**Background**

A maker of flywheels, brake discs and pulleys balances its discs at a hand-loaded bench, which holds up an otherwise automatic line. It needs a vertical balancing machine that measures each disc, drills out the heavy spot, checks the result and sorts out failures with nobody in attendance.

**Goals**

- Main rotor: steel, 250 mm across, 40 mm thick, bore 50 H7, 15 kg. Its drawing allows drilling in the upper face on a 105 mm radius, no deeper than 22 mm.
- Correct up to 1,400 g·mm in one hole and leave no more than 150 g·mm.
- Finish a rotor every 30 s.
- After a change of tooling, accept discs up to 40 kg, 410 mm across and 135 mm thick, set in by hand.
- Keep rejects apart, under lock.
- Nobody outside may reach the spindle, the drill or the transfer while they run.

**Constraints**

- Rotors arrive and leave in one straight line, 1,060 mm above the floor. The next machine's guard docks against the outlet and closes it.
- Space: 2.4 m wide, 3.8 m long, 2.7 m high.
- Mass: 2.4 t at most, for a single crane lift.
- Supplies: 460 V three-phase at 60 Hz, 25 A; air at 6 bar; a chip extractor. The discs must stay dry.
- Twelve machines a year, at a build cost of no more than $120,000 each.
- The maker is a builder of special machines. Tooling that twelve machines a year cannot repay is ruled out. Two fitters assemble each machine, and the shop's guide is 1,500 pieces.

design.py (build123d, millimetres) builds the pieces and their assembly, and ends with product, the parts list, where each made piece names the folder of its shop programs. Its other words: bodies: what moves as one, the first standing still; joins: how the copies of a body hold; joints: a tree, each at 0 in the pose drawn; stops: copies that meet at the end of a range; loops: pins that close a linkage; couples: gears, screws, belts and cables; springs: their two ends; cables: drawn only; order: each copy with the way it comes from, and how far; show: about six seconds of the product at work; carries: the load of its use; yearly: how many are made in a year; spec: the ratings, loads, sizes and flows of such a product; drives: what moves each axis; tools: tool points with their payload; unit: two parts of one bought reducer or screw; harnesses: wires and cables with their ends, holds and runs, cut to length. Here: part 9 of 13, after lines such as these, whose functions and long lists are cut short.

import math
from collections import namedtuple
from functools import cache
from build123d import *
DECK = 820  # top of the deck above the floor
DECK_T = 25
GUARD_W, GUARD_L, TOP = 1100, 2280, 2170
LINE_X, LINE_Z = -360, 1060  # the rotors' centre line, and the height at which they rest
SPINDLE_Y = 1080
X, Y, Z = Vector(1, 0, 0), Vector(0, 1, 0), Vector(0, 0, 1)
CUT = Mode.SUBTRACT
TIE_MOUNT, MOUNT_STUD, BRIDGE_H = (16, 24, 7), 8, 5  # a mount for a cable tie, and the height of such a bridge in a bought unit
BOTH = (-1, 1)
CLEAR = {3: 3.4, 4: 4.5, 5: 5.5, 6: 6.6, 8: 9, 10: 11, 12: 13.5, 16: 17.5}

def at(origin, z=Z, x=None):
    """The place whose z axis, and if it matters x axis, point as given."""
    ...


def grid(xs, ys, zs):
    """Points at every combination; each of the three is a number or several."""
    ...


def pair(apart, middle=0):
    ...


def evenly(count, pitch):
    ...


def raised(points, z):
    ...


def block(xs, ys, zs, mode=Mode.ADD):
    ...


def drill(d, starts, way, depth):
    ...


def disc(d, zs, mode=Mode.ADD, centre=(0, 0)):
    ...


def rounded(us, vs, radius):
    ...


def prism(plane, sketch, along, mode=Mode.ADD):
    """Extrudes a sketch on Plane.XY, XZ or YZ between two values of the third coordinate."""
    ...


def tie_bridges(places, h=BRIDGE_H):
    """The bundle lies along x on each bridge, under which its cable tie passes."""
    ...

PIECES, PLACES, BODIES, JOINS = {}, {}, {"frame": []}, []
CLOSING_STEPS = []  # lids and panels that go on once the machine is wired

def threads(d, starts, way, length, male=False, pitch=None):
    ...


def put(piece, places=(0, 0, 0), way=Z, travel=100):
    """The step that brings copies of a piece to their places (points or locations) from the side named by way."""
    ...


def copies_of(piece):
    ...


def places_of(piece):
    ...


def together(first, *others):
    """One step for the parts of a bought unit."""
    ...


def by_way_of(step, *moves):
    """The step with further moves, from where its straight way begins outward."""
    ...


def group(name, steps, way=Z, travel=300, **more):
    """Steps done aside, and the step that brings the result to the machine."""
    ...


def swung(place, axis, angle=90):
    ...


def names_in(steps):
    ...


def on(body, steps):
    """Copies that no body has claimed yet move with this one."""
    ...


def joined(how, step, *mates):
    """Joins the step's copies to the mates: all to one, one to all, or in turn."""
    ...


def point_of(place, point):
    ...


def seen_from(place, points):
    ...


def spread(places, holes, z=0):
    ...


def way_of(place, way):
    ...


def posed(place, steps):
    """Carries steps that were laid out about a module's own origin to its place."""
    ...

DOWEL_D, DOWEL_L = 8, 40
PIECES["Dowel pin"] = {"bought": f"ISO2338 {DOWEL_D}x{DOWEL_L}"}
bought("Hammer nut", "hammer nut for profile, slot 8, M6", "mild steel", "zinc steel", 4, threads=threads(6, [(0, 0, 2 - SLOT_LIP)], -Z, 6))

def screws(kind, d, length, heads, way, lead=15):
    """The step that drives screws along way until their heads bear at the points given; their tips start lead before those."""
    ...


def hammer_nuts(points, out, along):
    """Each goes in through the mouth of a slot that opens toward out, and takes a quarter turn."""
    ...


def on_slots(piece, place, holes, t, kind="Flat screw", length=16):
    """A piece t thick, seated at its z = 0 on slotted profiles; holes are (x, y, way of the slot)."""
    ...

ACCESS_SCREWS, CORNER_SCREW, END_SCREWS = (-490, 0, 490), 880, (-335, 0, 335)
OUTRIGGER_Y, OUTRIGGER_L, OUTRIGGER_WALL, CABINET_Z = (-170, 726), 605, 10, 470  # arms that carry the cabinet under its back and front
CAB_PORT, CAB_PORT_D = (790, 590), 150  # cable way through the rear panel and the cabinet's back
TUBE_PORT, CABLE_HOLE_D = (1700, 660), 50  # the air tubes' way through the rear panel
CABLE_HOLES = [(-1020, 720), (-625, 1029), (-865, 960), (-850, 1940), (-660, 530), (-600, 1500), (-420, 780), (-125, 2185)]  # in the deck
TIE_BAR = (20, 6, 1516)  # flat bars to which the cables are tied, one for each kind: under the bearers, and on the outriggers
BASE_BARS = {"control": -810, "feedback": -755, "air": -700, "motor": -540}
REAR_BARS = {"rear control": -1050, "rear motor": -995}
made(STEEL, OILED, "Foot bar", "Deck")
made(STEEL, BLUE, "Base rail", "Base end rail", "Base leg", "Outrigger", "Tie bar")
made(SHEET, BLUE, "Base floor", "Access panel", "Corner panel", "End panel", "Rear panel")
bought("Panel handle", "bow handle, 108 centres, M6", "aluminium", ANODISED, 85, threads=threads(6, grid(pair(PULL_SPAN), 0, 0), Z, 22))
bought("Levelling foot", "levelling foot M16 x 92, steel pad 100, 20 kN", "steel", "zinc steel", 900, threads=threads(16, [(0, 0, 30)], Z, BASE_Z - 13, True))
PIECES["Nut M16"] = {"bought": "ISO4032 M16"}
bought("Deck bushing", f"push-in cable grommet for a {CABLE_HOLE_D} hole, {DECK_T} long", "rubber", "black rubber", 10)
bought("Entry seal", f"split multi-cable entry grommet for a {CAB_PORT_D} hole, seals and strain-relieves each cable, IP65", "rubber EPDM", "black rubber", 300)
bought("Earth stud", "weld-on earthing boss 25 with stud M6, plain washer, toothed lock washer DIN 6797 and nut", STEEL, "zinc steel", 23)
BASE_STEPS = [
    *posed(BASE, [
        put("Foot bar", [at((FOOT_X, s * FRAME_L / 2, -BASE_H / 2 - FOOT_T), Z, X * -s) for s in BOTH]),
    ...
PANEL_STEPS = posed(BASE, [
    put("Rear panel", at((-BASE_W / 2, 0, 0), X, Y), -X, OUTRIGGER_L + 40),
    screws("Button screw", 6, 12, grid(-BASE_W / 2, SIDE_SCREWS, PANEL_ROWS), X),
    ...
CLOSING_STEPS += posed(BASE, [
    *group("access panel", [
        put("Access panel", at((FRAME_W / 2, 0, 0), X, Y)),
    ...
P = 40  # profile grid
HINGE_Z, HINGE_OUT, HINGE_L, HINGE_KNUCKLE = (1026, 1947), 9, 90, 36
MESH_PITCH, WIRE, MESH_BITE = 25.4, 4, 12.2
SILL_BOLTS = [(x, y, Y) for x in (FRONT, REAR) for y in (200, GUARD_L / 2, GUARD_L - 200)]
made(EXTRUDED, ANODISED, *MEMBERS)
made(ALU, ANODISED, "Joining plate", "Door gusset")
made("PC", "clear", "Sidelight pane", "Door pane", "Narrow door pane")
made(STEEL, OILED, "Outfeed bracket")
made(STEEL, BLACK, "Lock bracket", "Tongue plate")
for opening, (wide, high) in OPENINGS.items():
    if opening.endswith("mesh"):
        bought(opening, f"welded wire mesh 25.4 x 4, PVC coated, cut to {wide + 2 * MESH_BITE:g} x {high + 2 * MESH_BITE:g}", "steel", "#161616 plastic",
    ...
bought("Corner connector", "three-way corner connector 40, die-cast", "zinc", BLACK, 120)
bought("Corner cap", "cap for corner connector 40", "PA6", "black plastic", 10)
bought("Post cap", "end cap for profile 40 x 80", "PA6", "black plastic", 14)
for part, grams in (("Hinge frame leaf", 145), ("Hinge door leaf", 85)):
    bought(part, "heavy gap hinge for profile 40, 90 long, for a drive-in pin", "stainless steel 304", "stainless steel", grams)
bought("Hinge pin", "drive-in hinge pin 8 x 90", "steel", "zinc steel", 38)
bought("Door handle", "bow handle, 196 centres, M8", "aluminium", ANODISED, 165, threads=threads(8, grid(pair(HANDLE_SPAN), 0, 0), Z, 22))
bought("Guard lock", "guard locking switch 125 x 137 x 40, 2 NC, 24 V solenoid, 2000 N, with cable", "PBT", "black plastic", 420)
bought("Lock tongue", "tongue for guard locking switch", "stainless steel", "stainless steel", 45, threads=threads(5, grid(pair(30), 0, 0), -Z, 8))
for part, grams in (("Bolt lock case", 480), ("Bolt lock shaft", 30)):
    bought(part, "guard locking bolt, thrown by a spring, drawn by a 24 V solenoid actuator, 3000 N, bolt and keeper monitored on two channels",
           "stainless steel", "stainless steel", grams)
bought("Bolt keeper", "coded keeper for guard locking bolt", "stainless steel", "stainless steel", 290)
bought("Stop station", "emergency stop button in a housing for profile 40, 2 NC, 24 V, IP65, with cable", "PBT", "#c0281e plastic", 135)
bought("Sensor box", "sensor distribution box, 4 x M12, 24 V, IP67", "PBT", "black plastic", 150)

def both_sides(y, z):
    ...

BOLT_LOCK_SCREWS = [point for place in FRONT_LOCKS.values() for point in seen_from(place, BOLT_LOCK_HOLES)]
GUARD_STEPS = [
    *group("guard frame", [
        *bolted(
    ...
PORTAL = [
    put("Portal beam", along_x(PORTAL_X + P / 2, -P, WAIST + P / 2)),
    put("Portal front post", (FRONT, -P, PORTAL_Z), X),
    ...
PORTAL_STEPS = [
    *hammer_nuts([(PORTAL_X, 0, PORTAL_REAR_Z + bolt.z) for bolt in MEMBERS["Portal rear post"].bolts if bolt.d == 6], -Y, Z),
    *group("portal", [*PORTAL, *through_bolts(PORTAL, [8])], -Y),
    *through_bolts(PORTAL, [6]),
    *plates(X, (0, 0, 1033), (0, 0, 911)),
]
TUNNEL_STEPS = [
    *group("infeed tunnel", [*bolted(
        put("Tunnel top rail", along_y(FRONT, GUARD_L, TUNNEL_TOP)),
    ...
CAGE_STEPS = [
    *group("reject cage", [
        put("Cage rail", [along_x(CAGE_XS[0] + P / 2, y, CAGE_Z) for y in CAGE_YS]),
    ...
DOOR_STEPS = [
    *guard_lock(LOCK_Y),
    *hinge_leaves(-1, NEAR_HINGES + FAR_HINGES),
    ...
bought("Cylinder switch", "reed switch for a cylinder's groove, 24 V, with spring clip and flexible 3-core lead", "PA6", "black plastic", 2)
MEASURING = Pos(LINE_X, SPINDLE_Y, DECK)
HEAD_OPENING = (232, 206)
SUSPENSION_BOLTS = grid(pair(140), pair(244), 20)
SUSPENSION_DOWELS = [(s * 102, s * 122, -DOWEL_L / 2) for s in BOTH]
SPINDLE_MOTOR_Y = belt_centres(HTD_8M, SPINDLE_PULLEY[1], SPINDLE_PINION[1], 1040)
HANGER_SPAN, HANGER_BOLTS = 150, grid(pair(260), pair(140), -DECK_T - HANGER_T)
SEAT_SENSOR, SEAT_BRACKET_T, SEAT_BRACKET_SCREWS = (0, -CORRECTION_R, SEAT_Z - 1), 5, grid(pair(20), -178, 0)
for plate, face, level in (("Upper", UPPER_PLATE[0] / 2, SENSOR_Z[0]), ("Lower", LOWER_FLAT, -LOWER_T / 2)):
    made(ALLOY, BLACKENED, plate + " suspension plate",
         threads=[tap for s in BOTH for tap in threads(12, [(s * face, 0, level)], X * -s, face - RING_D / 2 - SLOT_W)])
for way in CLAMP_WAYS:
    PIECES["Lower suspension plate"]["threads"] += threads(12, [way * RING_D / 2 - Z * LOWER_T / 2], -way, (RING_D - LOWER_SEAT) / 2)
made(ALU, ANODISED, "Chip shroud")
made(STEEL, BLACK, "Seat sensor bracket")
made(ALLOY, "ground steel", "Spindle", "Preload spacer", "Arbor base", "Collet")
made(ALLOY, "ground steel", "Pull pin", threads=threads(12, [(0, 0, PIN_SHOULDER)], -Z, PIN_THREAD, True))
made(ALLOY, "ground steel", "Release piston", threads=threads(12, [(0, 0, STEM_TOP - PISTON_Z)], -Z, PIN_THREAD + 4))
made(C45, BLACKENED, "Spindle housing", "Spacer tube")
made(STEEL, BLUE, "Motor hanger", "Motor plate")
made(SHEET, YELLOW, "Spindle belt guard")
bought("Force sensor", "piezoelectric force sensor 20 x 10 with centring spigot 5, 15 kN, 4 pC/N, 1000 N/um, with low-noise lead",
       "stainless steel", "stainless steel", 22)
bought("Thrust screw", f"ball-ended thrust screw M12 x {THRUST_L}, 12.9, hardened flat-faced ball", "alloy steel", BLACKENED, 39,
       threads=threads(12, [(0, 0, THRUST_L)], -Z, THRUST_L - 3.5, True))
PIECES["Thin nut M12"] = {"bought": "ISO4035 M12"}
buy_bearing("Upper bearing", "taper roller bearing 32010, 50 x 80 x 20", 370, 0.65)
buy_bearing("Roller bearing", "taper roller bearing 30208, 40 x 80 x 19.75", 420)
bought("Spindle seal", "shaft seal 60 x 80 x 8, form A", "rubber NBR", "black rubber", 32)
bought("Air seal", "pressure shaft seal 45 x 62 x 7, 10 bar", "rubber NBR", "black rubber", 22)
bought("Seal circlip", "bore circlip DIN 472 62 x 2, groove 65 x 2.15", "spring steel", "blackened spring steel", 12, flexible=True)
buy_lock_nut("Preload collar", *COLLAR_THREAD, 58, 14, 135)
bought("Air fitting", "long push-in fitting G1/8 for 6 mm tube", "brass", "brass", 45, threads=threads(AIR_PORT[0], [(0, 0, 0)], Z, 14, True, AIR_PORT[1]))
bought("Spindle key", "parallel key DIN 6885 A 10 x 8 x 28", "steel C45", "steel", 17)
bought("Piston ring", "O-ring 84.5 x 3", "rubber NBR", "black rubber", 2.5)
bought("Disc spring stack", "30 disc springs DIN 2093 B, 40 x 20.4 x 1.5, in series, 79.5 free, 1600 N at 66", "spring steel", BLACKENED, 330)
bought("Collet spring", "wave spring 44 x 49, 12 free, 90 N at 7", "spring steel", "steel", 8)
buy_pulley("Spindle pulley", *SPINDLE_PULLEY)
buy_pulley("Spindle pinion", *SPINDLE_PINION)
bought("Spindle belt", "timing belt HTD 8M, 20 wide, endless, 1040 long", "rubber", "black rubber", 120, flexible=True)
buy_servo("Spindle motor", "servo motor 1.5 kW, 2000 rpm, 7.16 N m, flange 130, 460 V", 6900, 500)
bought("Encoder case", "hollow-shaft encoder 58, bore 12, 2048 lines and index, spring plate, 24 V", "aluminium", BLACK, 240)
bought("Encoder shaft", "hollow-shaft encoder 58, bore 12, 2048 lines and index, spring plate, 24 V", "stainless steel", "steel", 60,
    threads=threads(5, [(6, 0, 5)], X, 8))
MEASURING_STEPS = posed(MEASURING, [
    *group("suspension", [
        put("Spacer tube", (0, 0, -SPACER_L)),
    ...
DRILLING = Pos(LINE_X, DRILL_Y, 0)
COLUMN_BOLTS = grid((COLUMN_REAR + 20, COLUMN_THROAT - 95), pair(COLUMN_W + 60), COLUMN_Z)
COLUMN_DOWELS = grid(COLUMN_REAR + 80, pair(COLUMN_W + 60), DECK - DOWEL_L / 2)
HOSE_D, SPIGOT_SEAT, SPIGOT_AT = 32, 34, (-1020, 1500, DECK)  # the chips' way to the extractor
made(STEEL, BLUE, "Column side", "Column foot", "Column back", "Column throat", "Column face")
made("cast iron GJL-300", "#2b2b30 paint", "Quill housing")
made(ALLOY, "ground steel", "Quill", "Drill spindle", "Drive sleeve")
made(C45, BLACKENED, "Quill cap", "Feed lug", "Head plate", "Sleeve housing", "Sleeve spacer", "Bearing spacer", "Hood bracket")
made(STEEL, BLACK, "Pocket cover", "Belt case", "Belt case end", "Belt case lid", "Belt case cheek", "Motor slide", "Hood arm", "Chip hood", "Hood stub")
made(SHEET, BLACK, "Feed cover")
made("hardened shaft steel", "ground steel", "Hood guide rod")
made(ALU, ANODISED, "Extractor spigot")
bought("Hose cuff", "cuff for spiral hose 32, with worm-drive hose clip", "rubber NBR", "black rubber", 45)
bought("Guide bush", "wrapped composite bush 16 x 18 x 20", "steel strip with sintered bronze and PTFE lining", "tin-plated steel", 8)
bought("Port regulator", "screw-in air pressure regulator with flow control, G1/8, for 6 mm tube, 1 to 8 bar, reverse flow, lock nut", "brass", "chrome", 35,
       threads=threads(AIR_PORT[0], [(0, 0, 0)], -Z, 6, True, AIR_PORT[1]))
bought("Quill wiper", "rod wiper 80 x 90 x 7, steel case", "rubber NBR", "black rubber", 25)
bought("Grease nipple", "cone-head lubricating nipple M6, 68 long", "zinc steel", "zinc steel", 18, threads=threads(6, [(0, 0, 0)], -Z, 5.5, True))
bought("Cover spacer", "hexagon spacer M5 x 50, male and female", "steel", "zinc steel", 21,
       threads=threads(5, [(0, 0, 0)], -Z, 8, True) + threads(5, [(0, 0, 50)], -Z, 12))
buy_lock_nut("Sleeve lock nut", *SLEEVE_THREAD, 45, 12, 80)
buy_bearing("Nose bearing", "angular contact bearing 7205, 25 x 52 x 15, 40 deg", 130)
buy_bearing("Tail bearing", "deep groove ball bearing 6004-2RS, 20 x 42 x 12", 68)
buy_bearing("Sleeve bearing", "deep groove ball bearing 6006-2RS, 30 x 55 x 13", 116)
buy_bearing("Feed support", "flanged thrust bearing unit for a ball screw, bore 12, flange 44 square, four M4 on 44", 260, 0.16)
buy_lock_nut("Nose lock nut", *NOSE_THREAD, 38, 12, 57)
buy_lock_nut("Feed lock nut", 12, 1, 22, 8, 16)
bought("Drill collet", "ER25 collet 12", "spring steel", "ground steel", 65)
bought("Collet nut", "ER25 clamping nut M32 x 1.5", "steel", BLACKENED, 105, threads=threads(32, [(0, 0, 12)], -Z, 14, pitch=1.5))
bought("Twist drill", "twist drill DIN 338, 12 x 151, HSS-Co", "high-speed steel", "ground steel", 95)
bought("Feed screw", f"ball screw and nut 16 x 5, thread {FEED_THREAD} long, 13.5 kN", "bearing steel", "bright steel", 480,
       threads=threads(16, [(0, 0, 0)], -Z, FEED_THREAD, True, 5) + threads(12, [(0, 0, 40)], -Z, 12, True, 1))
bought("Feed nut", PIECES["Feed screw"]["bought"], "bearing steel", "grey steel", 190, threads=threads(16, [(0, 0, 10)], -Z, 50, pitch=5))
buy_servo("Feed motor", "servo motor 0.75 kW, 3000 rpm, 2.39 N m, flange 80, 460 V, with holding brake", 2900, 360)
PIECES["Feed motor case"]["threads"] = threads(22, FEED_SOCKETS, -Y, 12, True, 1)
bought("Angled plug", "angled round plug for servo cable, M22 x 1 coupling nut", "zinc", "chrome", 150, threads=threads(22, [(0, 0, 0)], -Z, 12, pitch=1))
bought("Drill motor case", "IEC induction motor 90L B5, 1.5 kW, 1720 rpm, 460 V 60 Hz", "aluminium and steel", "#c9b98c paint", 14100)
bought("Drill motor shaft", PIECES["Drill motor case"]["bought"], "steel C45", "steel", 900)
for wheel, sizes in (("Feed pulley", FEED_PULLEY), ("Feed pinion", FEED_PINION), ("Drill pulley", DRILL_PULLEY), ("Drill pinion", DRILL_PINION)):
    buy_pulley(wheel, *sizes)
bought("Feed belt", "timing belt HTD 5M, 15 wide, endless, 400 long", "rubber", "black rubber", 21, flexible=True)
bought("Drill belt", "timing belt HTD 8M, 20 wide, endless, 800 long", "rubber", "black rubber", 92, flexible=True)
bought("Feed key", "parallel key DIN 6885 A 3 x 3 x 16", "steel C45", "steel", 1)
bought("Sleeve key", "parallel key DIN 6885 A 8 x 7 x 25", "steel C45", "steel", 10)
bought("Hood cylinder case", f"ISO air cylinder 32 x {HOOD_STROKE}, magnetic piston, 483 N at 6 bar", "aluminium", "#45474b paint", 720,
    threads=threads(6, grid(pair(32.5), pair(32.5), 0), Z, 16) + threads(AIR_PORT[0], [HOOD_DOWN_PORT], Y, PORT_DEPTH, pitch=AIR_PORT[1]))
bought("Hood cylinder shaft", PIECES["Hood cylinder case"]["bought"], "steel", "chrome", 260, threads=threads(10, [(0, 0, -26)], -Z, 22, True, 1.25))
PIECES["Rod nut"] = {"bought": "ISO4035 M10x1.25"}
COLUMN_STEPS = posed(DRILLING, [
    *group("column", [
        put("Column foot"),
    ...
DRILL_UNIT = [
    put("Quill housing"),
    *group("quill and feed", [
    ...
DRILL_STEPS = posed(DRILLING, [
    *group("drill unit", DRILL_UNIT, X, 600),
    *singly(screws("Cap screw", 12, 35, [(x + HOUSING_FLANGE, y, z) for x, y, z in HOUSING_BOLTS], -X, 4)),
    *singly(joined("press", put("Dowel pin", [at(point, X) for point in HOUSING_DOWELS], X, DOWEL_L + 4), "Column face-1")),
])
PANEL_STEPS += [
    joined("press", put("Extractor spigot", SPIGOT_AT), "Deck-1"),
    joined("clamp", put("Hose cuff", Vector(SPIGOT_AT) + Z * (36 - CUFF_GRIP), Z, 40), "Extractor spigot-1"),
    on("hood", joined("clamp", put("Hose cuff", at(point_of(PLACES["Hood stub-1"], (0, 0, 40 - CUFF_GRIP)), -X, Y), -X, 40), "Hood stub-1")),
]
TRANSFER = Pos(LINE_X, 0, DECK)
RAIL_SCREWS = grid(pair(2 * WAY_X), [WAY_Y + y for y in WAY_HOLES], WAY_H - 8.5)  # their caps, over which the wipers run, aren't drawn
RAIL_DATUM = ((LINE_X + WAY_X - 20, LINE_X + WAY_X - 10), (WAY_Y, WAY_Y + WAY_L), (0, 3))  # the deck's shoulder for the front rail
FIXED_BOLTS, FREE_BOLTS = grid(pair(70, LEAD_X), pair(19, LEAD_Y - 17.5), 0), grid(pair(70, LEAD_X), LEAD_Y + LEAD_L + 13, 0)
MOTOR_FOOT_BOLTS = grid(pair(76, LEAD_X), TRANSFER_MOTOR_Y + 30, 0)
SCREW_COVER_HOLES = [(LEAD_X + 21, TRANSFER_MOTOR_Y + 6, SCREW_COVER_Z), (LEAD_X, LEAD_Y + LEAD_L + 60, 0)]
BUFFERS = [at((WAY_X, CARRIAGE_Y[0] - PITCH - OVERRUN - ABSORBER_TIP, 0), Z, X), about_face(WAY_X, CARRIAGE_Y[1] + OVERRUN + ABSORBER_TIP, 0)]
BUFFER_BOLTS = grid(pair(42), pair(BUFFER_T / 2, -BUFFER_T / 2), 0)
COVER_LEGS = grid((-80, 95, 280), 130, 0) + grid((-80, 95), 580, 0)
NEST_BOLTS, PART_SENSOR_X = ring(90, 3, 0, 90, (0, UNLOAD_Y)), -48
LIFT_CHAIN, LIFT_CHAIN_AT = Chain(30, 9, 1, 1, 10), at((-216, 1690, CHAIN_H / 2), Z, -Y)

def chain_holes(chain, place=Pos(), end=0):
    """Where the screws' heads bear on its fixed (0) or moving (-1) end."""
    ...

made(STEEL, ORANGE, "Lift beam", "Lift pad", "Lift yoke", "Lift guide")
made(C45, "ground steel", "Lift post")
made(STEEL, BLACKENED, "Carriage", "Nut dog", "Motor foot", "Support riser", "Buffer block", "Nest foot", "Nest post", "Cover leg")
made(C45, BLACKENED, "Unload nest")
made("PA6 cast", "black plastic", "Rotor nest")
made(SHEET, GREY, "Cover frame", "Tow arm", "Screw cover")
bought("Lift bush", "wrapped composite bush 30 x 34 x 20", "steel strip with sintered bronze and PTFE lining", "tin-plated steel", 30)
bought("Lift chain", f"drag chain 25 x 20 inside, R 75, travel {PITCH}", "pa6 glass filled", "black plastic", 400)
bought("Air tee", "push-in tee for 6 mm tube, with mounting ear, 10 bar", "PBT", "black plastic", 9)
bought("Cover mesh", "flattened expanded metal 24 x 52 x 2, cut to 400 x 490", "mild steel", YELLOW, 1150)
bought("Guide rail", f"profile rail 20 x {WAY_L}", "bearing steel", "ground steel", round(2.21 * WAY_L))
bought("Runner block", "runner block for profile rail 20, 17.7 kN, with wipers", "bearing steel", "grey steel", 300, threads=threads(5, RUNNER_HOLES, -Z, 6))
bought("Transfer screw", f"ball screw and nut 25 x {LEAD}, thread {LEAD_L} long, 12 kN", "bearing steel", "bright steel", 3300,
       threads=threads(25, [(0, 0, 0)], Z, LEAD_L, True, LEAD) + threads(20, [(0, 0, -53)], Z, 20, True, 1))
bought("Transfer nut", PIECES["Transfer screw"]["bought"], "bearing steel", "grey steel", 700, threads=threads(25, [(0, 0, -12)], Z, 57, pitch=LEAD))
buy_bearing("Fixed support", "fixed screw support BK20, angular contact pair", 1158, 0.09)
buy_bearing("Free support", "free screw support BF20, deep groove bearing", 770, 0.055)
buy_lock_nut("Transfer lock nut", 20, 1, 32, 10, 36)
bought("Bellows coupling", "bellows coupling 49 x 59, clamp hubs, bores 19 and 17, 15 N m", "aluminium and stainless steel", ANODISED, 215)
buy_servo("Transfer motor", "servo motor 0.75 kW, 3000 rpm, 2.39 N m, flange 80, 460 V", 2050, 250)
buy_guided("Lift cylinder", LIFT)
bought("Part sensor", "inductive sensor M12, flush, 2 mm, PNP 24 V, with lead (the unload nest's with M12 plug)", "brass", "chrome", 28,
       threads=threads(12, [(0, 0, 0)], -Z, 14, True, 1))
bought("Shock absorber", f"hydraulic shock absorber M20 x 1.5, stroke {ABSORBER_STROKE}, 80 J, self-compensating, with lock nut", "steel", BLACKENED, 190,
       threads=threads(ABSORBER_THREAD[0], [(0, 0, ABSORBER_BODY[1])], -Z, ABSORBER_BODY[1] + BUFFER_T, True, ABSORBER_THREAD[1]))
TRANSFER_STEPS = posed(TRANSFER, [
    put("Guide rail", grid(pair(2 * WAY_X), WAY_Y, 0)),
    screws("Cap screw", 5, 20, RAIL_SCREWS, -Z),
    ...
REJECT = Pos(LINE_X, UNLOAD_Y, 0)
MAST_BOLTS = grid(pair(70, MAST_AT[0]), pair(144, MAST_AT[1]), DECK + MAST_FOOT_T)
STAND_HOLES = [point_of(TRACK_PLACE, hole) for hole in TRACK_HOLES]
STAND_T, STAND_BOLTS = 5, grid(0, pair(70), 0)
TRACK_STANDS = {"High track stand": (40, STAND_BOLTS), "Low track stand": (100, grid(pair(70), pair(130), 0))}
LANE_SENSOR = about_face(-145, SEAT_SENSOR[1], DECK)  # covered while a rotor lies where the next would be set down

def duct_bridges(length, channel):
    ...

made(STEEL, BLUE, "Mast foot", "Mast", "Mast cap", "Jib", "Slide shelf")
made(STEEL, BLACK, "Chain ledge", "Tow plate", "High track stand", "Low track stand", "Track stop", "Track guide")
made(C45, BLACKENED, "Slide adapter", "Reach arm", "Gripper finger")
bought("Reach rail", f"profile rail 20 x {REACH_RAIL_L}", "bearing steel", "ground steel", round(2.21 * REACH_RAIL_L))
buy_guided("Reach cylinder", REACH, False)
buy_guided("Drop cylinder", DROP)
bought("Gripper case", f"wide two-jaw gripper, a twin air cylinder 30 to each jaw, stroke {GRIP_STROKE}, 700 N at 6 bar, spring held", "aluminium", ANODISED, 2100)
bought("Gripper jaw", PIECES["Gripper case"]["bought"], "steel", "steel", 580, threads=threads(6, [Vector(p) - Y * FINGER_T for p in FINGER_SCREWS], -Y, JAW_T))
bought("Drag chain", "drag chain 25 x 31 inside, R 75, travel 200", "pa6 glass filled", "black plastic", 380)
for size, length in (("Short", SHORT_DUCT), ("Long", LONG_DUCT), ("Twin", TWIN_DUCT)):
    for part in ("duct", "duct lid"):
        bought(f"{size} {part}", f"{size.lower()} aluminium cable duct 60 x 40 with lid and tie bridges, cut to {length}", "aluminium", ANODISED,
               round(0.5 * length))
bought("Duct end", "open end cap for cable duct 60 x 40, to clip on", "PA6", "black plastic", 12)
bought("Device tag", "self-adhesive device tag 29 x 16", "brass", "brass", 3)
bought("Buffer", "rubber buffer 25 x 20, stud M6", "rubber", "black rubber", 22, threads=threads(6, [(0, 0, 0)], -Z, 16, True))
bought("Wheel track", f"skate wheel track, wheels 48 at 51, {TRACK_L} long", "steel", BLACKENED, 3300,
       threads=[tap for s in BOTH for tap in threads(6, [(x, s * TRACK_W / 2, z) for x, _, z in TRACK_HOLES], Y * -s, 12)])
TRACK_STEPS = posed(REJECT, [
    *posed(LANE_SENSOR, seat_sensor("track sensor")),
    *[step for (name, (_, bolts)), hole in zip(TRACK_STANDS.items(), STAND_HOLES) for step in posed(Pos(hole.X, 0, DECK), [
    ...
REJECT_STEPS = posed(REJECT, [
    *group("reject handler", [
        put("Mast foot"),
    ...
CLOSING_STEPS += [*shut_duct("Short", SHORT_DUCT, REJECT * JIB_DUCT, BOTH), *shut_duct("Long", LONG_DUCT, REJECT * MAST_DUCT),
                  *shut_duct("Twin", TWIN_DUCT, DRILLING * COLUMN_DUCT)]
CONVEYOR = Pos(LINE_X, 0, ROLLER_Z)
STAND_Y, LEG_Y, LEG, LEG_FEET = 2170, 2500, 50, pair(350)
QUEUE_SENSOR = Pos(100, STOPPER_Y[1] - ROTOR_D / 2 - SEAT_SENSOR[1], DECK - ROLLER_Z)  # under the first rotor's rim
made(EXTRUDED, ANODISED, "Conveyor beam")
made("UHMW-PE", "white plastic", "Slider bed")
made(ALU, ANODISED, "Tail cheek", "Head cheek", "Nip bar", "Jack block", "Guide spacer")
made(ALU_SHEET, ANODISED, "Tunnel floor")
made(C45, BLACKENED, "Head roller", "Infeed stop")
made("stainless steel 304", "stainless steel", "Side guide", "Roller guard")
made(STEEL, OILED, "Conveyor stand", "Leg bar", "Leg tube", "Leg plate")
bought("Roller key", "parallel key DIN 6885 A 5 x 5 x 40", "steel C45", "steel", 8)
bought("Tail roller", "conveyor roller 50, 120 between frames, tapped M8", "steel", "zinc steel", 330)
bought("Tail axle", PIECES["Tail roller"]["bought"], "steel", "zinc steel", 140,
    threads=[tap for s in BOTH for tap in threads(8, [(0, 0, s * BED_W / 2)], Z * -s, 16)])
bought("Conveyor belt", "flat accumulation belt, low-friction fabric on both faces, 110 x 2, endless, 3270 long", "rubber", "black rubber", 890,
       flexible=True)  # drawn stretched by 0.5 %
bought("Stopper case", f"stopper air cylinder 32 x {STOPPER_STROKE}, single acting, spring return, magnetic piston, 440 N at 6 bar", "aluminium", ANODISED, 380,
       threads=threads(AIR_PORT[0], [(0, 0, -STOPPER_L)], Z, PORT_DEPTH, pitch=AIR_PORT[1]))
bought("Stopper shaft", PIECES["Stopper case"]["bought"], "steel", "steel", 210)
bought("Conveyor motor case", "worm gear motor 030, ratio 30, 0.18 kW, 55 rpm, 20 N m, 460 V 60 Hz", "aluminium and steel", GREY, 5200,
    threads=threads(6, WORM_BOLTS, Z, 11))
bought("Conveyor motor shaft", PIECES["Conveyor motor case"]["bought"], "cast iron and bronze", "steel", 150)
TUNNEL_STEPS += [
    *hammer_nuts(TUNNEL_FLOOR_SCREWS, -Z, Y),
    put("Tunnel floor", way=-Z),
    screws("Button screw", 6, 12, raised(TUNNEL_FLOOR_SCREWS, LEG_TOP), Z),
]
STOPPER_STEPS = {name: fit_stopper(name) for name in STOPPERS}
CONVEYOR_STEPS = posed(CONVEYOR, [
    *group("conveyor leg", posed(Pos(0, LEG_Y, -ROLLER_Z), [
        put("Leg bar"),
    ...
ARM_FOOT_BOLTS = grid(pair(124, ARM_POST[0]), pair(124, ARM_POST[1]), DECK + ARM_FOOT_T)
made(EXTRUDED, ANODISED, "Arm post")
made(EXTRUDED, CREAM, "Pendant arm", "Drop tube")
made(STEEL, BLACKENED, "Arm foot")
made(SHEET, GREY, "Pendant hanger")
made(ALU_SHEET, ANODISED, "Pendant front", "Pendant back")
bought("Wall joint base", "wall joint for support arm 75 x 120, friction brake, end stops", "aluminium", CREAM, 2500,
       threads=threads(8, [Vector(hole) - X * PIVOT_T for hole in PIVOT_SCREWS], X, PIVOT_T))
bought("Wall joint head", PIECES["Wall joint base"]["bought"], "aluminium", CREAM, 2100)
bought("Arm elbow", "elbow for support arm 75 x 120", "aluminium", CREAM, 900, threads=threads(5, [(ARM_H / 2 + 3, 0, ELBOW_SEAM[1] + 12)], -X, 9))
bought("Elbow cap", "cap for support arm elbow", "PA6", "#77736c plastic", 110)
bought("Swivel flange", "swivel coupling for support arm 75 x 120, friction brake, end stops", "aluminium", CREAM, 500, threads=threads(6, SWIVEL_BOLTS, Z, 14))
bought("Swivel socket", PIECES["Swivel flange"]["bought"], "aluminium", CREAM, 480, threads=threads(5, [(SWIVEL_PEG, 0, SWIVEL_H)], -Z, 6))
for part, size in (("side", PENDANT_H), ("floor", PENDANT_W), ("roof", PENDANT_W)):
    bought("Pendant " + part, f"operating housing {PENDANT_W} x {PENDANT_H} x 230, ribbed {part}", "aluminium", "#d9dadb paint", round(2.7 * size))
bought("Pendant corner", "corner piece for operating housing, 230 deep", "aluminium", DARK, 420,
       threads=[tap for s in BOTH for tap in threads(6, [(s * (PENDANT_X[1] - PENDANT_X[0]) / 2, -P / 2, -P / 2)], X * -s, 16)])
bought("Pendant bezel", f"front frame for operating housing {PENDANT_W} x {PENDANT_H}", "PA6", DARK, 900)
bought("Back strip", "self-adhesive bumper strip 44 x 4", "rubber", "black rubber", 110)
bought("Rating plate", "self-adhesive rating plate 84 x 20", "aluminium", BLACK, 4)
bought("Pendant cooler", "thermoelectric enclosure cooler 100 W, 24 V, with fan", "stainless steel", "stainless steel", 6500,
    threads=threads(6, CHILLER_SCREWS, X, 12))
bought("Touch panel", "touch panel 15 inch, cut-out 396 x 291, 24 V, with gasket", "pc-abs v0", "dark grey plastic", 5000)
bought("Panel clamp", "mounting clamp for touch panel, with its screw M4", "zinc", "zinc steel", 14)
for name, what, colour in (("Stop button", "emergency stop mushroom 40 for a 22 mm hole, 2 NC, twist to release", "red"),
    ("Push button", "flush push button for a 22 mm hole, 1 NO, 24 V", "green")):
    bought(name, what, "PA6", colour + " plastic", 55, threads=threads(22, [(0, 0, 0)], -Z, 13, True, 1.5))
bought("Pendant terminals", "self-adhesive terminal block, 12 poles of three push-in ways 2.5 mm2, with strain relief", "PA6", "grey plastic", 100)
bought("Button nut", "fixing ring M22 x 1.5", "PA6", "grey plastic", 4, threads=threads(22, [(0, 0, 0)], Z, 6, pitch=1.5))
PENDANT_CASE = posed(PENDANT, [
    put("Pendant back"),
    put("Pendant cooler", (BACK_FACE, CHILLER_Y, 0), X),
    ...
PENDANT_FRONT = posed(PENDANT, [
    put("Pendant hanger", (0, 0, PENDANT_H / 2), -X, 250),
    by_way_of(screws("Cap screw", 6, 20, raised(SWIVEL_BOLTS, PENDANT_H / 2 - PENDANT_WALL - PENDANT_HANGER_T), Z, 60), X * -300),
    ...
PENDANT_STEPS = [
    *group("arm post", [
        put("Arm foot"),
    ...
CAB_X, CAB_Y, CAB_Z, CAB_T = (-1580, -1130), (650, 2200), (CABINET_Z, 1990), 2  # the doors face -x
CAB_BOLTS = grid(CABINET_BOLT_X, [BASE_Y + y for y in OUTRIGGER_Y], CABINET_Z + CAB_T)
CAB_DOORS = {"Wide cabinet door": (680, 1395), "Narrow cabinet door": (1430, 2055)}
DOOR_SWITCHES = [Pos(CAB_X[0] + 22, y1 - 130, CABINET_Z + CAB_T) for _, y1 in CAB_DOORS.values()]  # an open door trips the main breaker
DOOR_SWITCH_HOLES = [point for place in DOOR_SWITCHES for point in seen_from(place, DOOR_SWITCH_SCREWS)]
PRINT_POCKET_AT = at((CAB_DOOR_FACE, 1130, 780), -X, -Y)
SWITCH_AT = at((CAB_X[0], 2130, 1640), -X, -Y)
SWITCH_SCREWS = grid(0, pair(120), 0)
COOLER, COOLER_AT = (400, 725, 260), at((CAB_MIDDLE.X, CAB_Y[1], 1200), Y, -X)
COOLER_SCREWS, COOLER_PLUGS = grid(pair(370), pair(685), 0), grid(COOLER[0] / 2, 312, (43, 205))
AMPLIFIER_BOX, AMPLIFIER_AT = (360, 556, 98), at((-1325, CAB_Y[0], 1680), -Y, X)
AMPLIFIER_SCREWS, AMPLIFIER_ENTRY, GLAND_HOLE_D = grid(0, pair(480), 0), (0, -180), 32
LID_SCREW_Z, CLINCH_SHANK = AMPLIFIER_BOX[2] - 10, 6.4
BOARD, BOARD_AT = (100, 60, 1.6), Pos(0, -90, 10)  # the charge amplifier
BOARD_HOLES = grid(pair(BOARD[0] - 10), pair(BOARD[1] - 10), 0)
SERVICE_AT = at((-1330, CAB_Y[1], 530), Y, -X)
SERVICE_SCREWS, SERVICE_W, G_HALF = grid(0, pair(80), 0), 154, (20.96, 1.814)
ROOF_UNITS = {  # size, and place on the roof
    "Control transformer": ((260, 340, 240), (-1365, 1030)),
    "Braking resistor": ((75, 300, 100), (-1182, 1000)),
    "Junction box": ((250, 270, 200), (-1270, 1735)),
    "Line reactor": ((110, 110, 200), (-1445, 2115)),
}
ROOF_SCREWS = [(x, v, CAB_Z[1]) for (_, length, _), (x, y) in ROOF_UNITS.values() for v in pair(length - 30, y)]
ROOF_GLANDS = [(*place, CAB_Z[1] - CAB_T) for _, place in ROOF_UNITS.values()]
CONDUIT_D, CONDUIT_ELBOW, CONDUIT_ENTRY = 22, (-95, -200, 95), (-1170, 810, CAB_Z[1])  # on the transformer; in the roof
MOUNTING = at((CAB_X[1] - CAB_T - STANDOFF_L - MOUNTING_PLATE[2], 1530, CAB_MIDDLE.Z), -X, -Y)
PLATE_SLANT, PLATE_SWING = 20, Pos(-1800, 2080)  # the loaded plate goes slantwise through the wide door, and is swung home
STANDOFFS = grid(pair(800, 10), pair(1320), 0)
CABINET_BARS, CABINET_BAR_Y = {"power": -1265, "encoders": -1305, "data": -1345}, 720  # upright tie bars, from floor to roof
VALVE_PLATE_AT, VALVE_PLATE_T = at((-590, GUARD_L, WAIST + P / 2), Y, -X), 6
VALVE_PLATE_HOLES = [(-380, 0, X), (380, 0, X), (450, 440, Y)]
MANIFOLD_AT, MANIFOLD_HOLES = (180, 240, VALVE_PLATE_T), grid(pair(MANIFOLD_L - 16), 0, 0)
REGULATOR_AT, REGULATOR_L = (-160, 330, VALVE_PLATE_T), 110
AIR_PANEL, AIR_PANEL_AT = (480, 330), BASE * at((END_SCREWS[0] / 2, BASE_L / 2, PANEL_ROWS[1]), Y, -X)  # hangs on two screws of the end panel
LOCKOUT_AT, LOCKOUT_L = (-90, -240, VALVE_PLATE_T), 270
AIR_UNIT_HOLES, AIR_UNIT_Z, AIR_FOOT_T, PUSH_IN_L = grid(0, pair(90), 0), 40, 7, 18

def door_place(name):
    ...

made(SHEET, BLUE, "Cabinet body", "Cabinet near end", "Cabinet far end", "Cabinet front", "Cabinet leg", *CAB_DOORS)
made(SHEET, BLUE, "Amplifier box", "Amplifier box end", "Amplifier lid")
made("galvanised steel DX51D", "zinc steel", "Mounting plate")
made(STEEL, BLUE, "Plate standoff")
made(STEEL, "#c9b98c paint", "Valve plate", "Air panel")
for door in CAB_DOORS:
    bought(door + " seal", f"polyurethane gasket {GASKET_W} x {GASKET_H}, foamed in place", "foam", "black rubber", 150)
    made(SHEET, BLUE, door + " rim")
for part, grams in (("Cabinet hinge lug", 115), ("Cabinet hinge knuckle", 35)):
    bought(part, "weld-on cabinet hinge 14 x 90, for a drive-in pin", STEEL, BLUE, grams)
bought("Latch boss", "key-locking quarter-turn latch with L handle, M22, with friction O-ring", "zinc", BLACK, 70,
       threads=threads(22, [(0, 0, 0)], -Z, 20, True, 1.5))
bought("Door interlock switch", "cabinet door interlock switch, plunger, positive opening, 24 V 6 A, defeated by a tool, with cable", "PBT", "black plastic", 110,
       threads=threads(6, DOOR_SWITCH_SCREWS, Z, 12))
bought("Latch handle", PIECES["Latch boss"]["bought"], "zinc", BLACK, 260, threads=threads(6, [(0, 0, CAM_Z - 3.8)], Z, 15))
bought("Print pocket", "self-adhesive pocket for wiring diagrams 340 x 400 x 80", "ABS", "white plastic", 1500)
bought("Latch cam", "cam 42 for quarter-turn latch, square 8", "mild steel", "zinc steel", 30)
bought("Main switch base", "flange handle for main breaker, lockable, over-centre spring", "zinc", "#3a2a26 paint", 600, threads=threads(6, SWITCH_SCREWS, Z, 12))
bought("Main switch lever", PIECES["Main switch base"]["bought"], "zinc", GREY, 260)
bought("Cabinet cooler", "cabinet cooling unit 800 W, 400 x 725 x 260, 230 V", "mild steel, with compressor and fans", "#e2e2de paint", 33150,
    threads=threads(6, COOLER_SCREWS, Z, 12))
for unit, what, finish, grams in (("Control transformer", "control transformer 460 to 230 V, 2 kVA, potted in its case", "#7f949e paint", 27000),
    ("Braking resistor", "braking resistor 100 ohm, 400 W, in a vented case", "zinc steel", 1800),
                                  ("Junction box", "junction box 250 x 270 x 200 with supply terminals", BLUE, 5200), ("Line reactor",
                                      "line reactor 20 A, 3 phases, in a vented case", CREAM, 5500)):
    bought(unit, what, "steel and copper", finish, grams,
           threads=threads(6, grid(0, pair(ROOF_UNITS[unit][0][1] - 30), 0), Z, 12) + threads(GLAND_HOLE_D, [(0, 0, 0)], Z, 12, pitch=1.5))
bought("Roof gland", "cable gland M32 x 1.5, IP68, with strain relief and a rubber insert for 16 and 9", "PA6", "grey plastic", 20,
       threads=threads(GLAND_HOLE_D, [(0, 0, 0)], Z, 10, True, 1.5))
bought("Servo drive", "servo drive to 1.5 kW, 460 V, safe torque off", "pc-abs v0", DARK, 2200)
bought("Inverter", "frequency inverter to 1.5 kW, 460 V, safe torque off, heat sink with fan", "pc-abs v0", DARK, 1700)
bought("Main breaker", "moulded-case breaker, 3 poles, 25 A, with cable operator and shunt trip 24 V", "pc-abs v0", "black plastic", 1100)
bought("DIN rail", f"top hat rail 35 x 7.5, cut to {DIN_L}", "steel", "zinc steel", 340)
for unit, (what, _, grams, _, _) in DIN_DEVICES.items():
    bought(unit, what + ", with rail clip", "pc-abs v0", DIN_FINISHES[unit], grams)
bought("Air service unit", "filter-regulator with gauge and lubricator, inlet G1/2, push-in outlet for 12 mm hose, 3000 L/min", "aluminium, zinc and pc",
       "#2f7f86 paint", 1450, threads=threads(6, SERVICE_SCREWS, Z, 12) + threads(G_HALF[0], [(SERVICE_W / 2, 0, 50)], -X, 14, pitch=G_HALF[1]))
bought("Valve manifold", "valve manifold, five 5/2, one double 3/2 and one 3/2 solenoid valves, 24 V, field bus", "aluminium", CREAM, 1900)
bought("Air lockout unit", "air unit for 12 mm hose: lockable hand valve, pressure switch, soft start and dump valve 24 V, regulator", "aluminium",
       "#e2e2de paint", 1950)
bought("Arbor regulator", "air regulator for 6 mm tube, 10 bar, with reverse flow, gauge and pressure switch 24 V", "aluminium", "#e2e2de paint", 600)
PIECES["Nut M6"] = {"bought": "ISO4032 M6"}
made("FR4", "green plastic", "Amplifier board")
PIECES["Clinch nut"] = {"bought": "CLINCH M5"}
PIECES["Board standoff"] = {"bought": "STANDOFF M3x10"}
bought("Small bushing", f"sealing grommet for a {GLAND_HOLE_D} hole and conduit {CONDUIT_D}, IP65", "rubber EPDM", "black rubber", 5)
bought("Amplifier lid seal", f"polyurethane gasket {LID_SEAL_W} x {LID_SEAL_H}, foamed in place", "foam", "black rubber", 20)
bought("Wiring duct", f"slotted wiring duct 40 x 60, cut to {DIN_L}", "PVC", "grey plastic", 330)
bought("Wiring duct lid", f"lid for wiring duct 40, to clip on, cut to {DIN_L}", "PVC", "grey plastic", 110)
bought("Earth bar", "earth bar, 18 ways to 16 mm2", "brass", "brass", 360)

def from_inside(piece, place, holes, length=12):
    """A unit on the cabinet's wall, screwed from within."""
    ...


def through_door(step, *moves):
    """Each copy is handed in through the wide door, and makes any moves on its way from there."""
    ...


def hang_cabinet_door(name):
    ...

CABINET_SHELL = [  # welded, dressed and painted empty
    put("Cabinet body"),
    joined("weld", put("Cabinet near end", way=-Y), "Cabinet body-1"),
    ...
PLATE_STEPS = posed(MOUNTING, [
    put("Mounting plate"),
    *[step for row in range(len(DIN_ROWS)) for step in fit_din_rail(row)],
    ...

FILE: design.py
CABINET_STEPS = [
    *group("cabinet", [
        *CABINET_SHELL,
        joined("press", put("Entry seal", at((CAB_X[1], *CAB_PORT), X, Y), X, 30), "Cabinet body-1"),
        *[put(unit, (*place, CAB_Z[1])) for unit, (_, place) in ROOF_UNITS.items()],
        *through_door(screws("Button screw", 6, 12, raised(ROOF_SCREWS, CAB_Z[1] - CAB_T), Z)),
        *through_door(put("Roof gland", ROOF_GLANDS, -Z, 20)),
        *group("mounting plate", PLATE_STEPS, Y.rotate(Axis.Z, 180 - PLATE_SLANT), 1500, turn=swung(PLATE_SWING, -Z, PLATE_SLANT)),
        posed(MOUNTING, screws("Button screw", 8, 25, STANDOFFS, -Z)),
        by_way_of(put("Door interlock switch", DOOR_SWITCHES, Z, 60), X * -200),
        screws("Button screw", 6, 12, raised(DOOR_SWITCH_HOLES, CABINET_Z), Z),
        joined("press", put("Small bushing", CONDUIT_ENTRY, Z, 20), "Cabinet body-1"),
        *from_inside("Cabinet cooler", COOLER_AT, COOLER_SCREWS),
        *from_inside("Air service unit", SERVICE_AT, SERVICE_SCREWS),
        *posed(AMPLIFIER_AT, [
            *group("amplifier", [
                put("Amplifier box"),
                joined("weld", put("Amplifier box end", both_sides(0, 0)), "Amplifier box-1"),
                *[joined("press", put("Clinch nut", at((0, s * (AMPLIFIER_BOX[1] / 2 - CAB_T), LID_SCREW_Z), Y * -s), Y * -s, 20), end)
                  for s, end in zip((1, -1), copies_of("Amplifier box end"))],
                joined("press", put("Board standoff", spread([BOARD_AT.position], BOARD_HOLES), -Z, 20), "Amplifier box-1"),
                *posed(BOARD_AT, [put("Amplifier board"), screws("Cap screw", 3, 6, raised(BOARD_HOLES, BOARD[2]), -Z)]),
            ], Z, 100),
            # Box and cabinet are both sealed, and share their dry air; the grommet closes the joint between their walls.
            joined("press", put("Small bushing", (*AMPLIFIER_ENTRY, CAB_T)), "Amplifier box-1", "Cabinet near end-1"),
            screws("Button screw", 6, 12, raised(AMPLIFIER_SCREWS, CAB_T), -Z),
        ]),
        *through_door(posed(AMPLIFIER_AT, put("Nut M6", [at(point, -Z) for point in raised(AMPLIFIER_SCREWS, -CAB_T)], -Z, 20)), X * -100),
        posed(SWITCH_AT, together(put("Main switch base"), on("main switch", put("Main switch lever")))),
        *through_door(posed(SWITCH_AT, screws("Button screw", 6, 12, raised(SWITCH_SCREWS, -CAB_T), Z))),
    ], -X, 500),
    screws("Cap screw", 10, 25, CAB_BOLTS, -Z),
    *[step for name in reversed(CAB_DOORS) for step in hang_cabinet_door(name)],
    joined("press", put("Hinge pin", places_of("Cabinet hinge lug"), Z, HINGE_L + 5), *copies_of("Cabinet hinge lug")),
    # the gaskets are foamed onto the doors as they lie flat, before they are hung
    *[on(name.lower(), joined("glue", {"put": put(name + " seal", door_place(name))["put"], "in_place": "poured"}, name + "-1")) for name in CAB_DOORS],
    on("wide cabinet door", joined("glue", put("Print pocket", PRINT_POCKET_AT, -X), "Wide cabinet door-1")),
]
CLOSING_STEPS += posed(AMPLIFIER_AT, [
    *group("amplifier lid", posed(at((0, 0, AMPLIFIER_BOX[2] + 2 * CAB_T), -Z, X), [
        put("Amplifier lid"), joined("glue", {"put": put("Amplifier lid seal")["put"], "in_place": "poured"}, "Amplifier lid-1")]), Z, 100),
    *[screws("Button screw", 5, 12, [(0, s * (AMPLIFIER_BOX[1] / 2 + CAB_T), LID_SCREW_Z)], Y * -s) for s in BOTH],
])
VALVE_STEPS = [
    *on_slots("Valve plate", VALVE_PLATE_AT, VALVE_PLATE_HOLES, VALVE_PLATE_T, "Button screw"),
    *posed(VALVE_PLATE_AT, [
        put("Valve manifold", MANIFOLD_AT),
        screws("Cap screw", 5, 20, spread([MANIFOLD_AT], MANIFOLD_HOLES, VALVE_PLATE_T + 14), -Z),
        put("Arbor regulator", REGULATOR_AT),
        screws("Button screw", 5, 12, spread([REGULATOR_AT], AIR_UNIT_HOLES, VALVE_PLATE_T + AIR_FOOT_T), -Z, 80),
    ]),
]
PANEL_STEPS += posed(AIR_PANEL_AT, [
    *group("air panel", [
        put("Air panel"),
        put("Air lockout unit", LOCKOUT_AT),
        screws("Button screw", 5, 12, spread([LOCKOUT_AT], AIR_UNIT_HOLES, VALVE_PLATE_T + AIR_FOOT_T), -Z, 80),
    ]),
    screws("Button screw", 6, 16, grid(pair(END_SCREWS[2]), 0, VALVE_PLATE_T), -Z),
])


# ---------------------------------------------------------------- the deck, which carries every module

# Four holes for eye bolts M20 lie round the centre of mass, each free up through the guard's open roof
LIFTING_EYES = grid((-850, -300), 720, 0) + grid((-1010, -105), 1940, 0)
DECK_DOWELS = raised(seen_from(MEASURING, SUSPENSION_DOWELS) + seen_from(DRILLING, COLUMN_DOWELS), 0)


def make_deck():
    """Faced, drilled and reamed in one set-up, after the base is welded and stress relieved; the seats are masked from paint."""
    taps = {
        5: seen_from(TRANSFER, RAIL_SCREWS),
        6: [screw for place in (MEASURING, REJECT * LANE_SENSOR, CONVEYOR * QUEUE_SENSOR) for screw in seen_from(place, SEAT_BRACKET_SCREWS)] + BOLT_LOCK_SCREWS
        + DECK_BOX_SCREWS,
        8: seen_from(TRANSFER, FIXED_BOLTS + FREE_BOLTS + MOTOR_FOOT_BOLTS + NEST_BOLTS + COVER_LEGS + SCREW_COVER_HOLES[1:])
        + [bolt for (_, bolts), hole in zip(TRACK_STANDS.values(), STAND_HOLES) for bolt in seen_from(REJECT, spread([hole], bolts))]
        + seen_from(CONVEYOR * Pos(0, STAND_Y) * Rot(Z=90), STAND_BOLTS)
        + [bolt for place in BUFFERS for bolt in seen_from(TRANSFER * place, BUFFER_BOLTS)],
        10: seen_from(MEASURING * Pos(0, SPINDLE_MOTOR_Y), HANGER_BOLTS),
        12: seen_from(MEASURING, SUSPENSION_BOLTS) + seen_from(REJECT, MAST_BOLTS) + ARM_FOOT_BOLTS,
        16: seen_from(DRILLING, COLUMN_BOLTS),
        20: LIFTING_EYES,
    }
    with BuildPart() as deck:
        block((-GUARD_W, 0), (P, GUARD_L - P), (-DECK_T, 0))
        prism(Plane.XY, rounded(pair(HEAD_OPENING[0], LINE_X), pair(HEAD_OPENING[1], SPINDLE_Y), 30), (-DECK_T, 0), CUT)
        block(*RAIL_DATUM)
        drill(DOWEL_D, DECK_DOWELS, -Z, DECK_T)
        drill(CLEAR[6], raised(SILL_BOLTS, 0), -Z, DECK_T)
        drill(CABLE_HOLE_D, [(x, y, 0) for x, y in CABLE_HOLES], -Z, DECK_T)
        drill(SPIGOT_SEAT, raised([SPIGOT_AT], 0), -Z, DECK_T)
        drill(4, raised(chain_holes(LIFT_CHAIN, TRANSFER * LIFT_CHAIN_AT), 0), -Z, 14)
        for d, points in taps.items():
            drill(d, raised(points, 0), -Z, DECK_T)
        drill_for_mounts("Deck-1", DECK_T)
    return deck.part


# ---------------------------------------------------------------- wiring: ends, holds, leads and harnesses

Spot = namedtuple("Spot", "name kind at way words seat", defaults=(None,))  # an end, a hold, or a place that is only passed
Lead = namedtuple("Lead", "d way cable wires")
STANDS_OUT = {"M8": 30, "M12": 40, "M17": 52, "M23": 64, "RJ45": 22, "D-sub": 34, "pluggable": 10, "ferrule": 5, "ring": 11, "screw": 2}
WIRE_D = {0.5: 1.8, 0.75: 2.3, 1.5: 3, 2.5: 3.7, 4: 4.2, 6: 4.8, 10: 6.2}
DRESSED = {"dressed": True}


def end(name, copy, by, point, out, **more):
    """Where a lead meets a unit, in that unit's coordinates."""
    place = PLACES[copy]
    more.update({word: way_of(place, more[word]) for word in ("row", "exit") if word in more})
    if "pins" in more:
        more["pins"] = {pin: point_of(place, spot) for pin, spot in more["pins"].items()}
    return Spot(name, "ends", point_of(place, point), way_of(place, out), {"on": copy, "by": by, **more})


def clamps(name, copy, point, out, pins, pitch, row=X, **more):
    """A row of terminals about a point, each for one ferrule."""
    places = {pin: Vector(point) + row * step for pin, step in zip(pins, evenly(len(pins), pitch))}
    return end(name, copy, "ferrule", point, out, row=row, pins=places, **more)


def tie(name, copy, point, face, way):
    """A cable tie: the bundle lies at this point on a face of the copy, and runs on along way."""
    return Spot(name, "holds", Vector(point), way, {"tie": copy}, face)


def grip(name, copy, point, way):
    return Spot(name, "holds", Vector(point), way, {"by": copy})


def through(point, way):
    return Spot(None, None, Vector(point), Vector(way).normalized(), None)


def lead(kind, d, cores, *way):
    """A cable or hose, and its way from end to end: holds, points, and words for the run in which they stand."""
    return Lead(d, way, {"kind": kind, "d": d, "from": way[0].name, "to": way[-1].name, **({"cores": cores} if cores else {})}, [])


def strands(mm2, rows, *way):
    """Single wires (net, pin, pin, colour, amps) that share their way."""
    wires = [[net, f"{way[0].name}.{a}", f"{way[-1].name}.{b}", f"{mm2:g} mm2 {colour}", amps] for net, a, b, colour, amps in rows]
    return Lead(WIRE_D[mm2], way, None, wires)


def free_end(spot, sense):
    """Where the free length starts (1) or stops (-1), and the way of travel there."""
    if spot.kind != "ends":
        return spot.at, spot.way
    reach = 0 if "drawn" in spot.words else STANDS_OUT.get(spot.words.get("by", "ferrule").split()[0], 0)
    if "exit" in spot.words:
        return spot.at + (spot.way + spot.words["exit"]) * reach / 2, spot.words["exit"] * sense
    return spot.at + spot.way * reach, spot.way * sense


def smooth(start, points, stop):
    """The length of an easy curve from one spot through points to another, and points along it."""
    places, ways = map(list, zip(free_end(start, 1), *[(p.at, p.way) if isinstance(p, Spot) else (Vector(p), None) for p in points], free_end(stop, -1)))
    legs = [(b - a).normalized() for a, b in zip(places, places[1:])]
    ways = [(before + after).normalized() if way is None else way for way, before, after in zip(ways, legs[:1] + legs, legs + legs[-1:])]
    length, marks = 0, []
    for a, b, u, v, leg in zip(places, places[1:], ways, ways[1:], legs):
        turn = u.get_angle(leg) + v.get_angle(leg)
        arm = (b - a).length / (3 * math.cos(math.radians(min(turn, 180)) / 4) ** 2)
        curve = [a * (1 - t) ** 3 + (a + u * arm) * 3 * t * (1 - t) ** 2 + (b - v * arm) * 3 * t * t * (1 - t) + b * t ** 3 for t in (k / 16 for k in range(17))]
        length += sum((q - p).length for p, q in zip(curve, curve[1:]))
        marks += curve[4::4] if turn > 30 else curve[-1:]
    return length, marks[:-1]


def bundle_d(sizes):
    return max(1.2 * math.hypot(*sizes), sum(sorted(sizes)[-2:])) if len(sizes) > 1 else sizes[0]


def slack(length):
    return {"slack": length}


def harness(name, leads):
    """Leads that pass the same two holds share the run between them; a tied bundle lies half its thickness off its seat."""
    sizes, spots, runs = {}, {}, {}
    for line in leads:
        names = [spot.name for spot in line.way if isinstance(spot, Spot) and spot.name]
        for key in (*names, *map(frozenset, zip(names, names[1:]))):
            sizes.setdefault(key, []).extend([line.d] * (len(line.wires) or 1))
    for line in leads:
        start, points, words = None, [], {}
        for item in line.way:
            if isinstance(item, dict):
                words.update(item)
            elif not (isinstance(item, Spot) and item.name):
                points.append(item)
            else:
                spot = item if item.seat is None else item._replace(at=item.at + item.seat * bundle_d(sizes[item.name]) / 2)
                spots.setdefault(spot.name, spot)
                if start and (key := frozenset((start.name, spot.name))) not in runs:
                    runs[key] = run(start, points, spot, words, sizes[key])
                start, points, words = spot, [], {}
    listed = {kind: {s.name: s.words if "board" in s.words else {**s.words, "at": s.at, word: s.way} for s in spots.values() if s.kind == kind}
              for kind, word in (("ends", "out"), ("holds", "along"))}
    return {"name": name, "after": WIRED_AFTER, **listed, "runs": list(runs.values()), "wires": [wire for line in leads for wire in line.wires],
            "cables": [line.cable for line in leads if line.cable]}


def wired_aside(harnesses, step, unit):
    """They are laid on the bench with the copies of a unit; their other ends and holds follow in the machine."""
    for spot in (spot for one in harnesses for kind in ("ends", "holds") for spot in one[kind].values()):
        if spot.get("on", spot.get("tie", spot.get("by", unit[0]))) not in unit:
            spot["after"] = WIRED_AFTER
    return [{**one, "after": step} for one in harnesses]


def run(start, points, stop, words, sizes):
    """What is dressed or lies in a duct is cut to its way; a free run has a little to spare, and any "slack" beyond that. Bundles are tied."""
    if "dressed" in words or "in" in words or "chain" in words:
        length, marks = words.pop("length", 0), [p.at if isinstance(p, Spot) else p for p in points]
    else:
        length, marks = smooth(start, points, stop)
        length = round(1.001 * length + words.pop("slack", 0), 1)
        marks = [mark for mark in marks if all((mark - spot.at).length > 3 * max(sizes) for spot in (start, stop))]
        if len(sizes) > 1 and length > 150:
            words.setdefault("cover", "white ties")
    return {"via": [start.name, length, *[[round(v, 1) for v in mark] for mark in marks], stop.name], **words}


def back(*way):
    """The same way, passed from its other end."""
    return [item._replace(way=-item.way) if isinstance(item, Spot) and item.kind != "ends" else item for item in way[::-1]]


def beside(spots, shift):
    """The same holds for a second harness."""
    return [spot._replace(at=spot.at + shift) for spot in spots]


def fork(name, point, way):
    """A loose tie, where leads join or part."""
    return Spot(name, "holds", Vector(point), Vector(way).normalized(), {})


# ---------------------------------------------------------------- what holds the wiring

WIRED_AFTER = "Line connector-2"
MOUNT_HOLES, MOUNT_STEPS = {}, []
STAGES = [BASE_STEPS, MEASURING_STEPS, COLUMN_STEPS, DRILL_STEPS, TRANSFER_STEPS, PANEL_STEPS, GUARD_STEPS, REJECT_STEPS, TRACK_STEPS,
          PORTAL_STEPS, TUNNEL_STEPS, CONVEYOR_STEPS, VALVE_STEPS, CAGE_STEPS, CABINET_STEPS, DOOR_STEPS, PENDANT_STEPS]
BARS = dict(zip([*BASE_BARS, *REAR_BARS, *CABINET_BARS], copies_of("Tie bar")))
UNDER_DECK, CAB_FLOOR = DECK - DECK_T, CABINET_Z + CAB_T

def make_tie_mount():
    with BuildPart() as saddle:
        tie_bridges([Pos()], TIE_MOUNT[2])
        disc(6, (-MOUNT_STUD, 0))
    return saddle.part


def stage_of(copy, stages):
    """The steps of the smallest sub-assembly that takes a copy."""
    stage = next(stage for stage in stages if copy in names_in(stage))
    inner = [step["steps"] for step in stage if "group" in step and copy in names_in(step)]
    return stage_of(copy, inner) if inner else stage


def tie_mount(stage, point, face, way, travel=2 * MOUNT_STUD, moves=()):
    step = put("Tie mount", at(point, face, way), face, travel)
    stage.append(by_way_of(step, *moves) if moves else step)
    (copy,) = step["put"]
    return tie(copy.lower(), copy, Vector(point) + face * TIE_MOUNT[2], face, way)


def mount(host, point, face, way, sheet=0, stage=None, **more):
    """A tie mount that is screwed into a copy, or through a sheet of that thickness into a nut, while its sub-assembly is still open."""
    steps = []
    hold = tie_mount(steps, point, face, way, **more)
    if sheet:
        steps.append(put("Nut M6", at(Vector(point) - face * sheet, -face), -face, MOUNT_STUD))
    (stage or stage_of(host, STAGES)).extend(on(next((body for body, names in BODIES.items() if host in names), "frame"), steps))
    hole, piece = PLACES[host].inverse() * at(point, face, way), PIECES[host.rpartition("-")[0]]
    MOUNT_HOLES.setdefault(host, []).append((CLEAR[6] if sheet else 6, hole))
    if "bought" in piece:
        piece["threads"] = piece.get("threads", []) + threads(6, [hole.position], way_of(hole, -Z), MOUNT_STUD + 1)
    return hold


def drill_for_mounts(host, depth=MOUNT_STUD + 3):
    for d, hole in MOUNT_HOLES[host]:
        drill(d, [hole.position], way_of(hole, -Z), depth)


def in_slots(points, face, way, slot=None, stage=MOUNT_STEPS):
    """Tie mounts in hammer nuts; the slot runs along the bundle, unless its way is given."""
    stage.extend(hammer_nuts(points, face, way if slot is None else slot))
    return [tie_mount(stage, point, face, way) for point in points]


def on_deck(xs, ys, way, face=Z):
    return [mount("Deck-1", point, face, way, stage=GUARD_STEPS) for point in grid(xs, ys, DECK if face == Z else UNDER_DECK)]


def on_floor(x, y, way):
    return mount("Cabinet body-1", (x, y, CAB_FLOOR), Z, way, CAB_T, travel=150)


def on_plate(u, v, w):
    return point_of(MOUNTING, (u, v, w))


def across_plate(us, v, way=Y):
    return [mount("Mounting plate-1", on_plate(u, v, 0), -X, way) for u in us]


def along_bar(name, stations, face, way, shift=0):
    middle, axis = PLACES[BARS[name]].position, Vector(*map(abs, way))
    return [tie(f"{name} bar {station}", BARS[name], middle + axis * (station - middle.dot(axis)) + face * TIE_BAR[1] / 2 + X * shift, face, way)
            for station in stations]


def on_mesh(copy, cells, face, way):
    """Ties round wires, counted from the middle of a mesh."""
    return [tie(f"{copy} {sum(cell):g}".lower().replace(".", ","), copy, PLACES[copy].position + Vector(cell) * MESH_PITCH + face * WIRE, face, way)
            for cell in cells]


def on_bridge(name, copy, place, sense=1):
    """A tie on a bridge that a bought unit has at this place of its own."""
    place = PLACES[copy] * place
    return tie(name, copy, point_of(place, (0, 0, BRIDGE_H)), way_of(place, Z), way_of(place, X * sense))


def down_duct(size, length, channel=0, shift=0):
    first, last = (on_bridge(f"{size} duct {k}".lower(), size + " duct-1", Pos(shift, 0) * place) for k, place in enumerate(duct_bridges(length, channel), 1))
    return [first, {"in": size + " duct-1"}, last]


def down_hole(hole, across=0, along=0):
    x, y = CABLE_HOLES[hole]
    return through((x + across, y + along, DECK - DECK_T / 2), -Z)
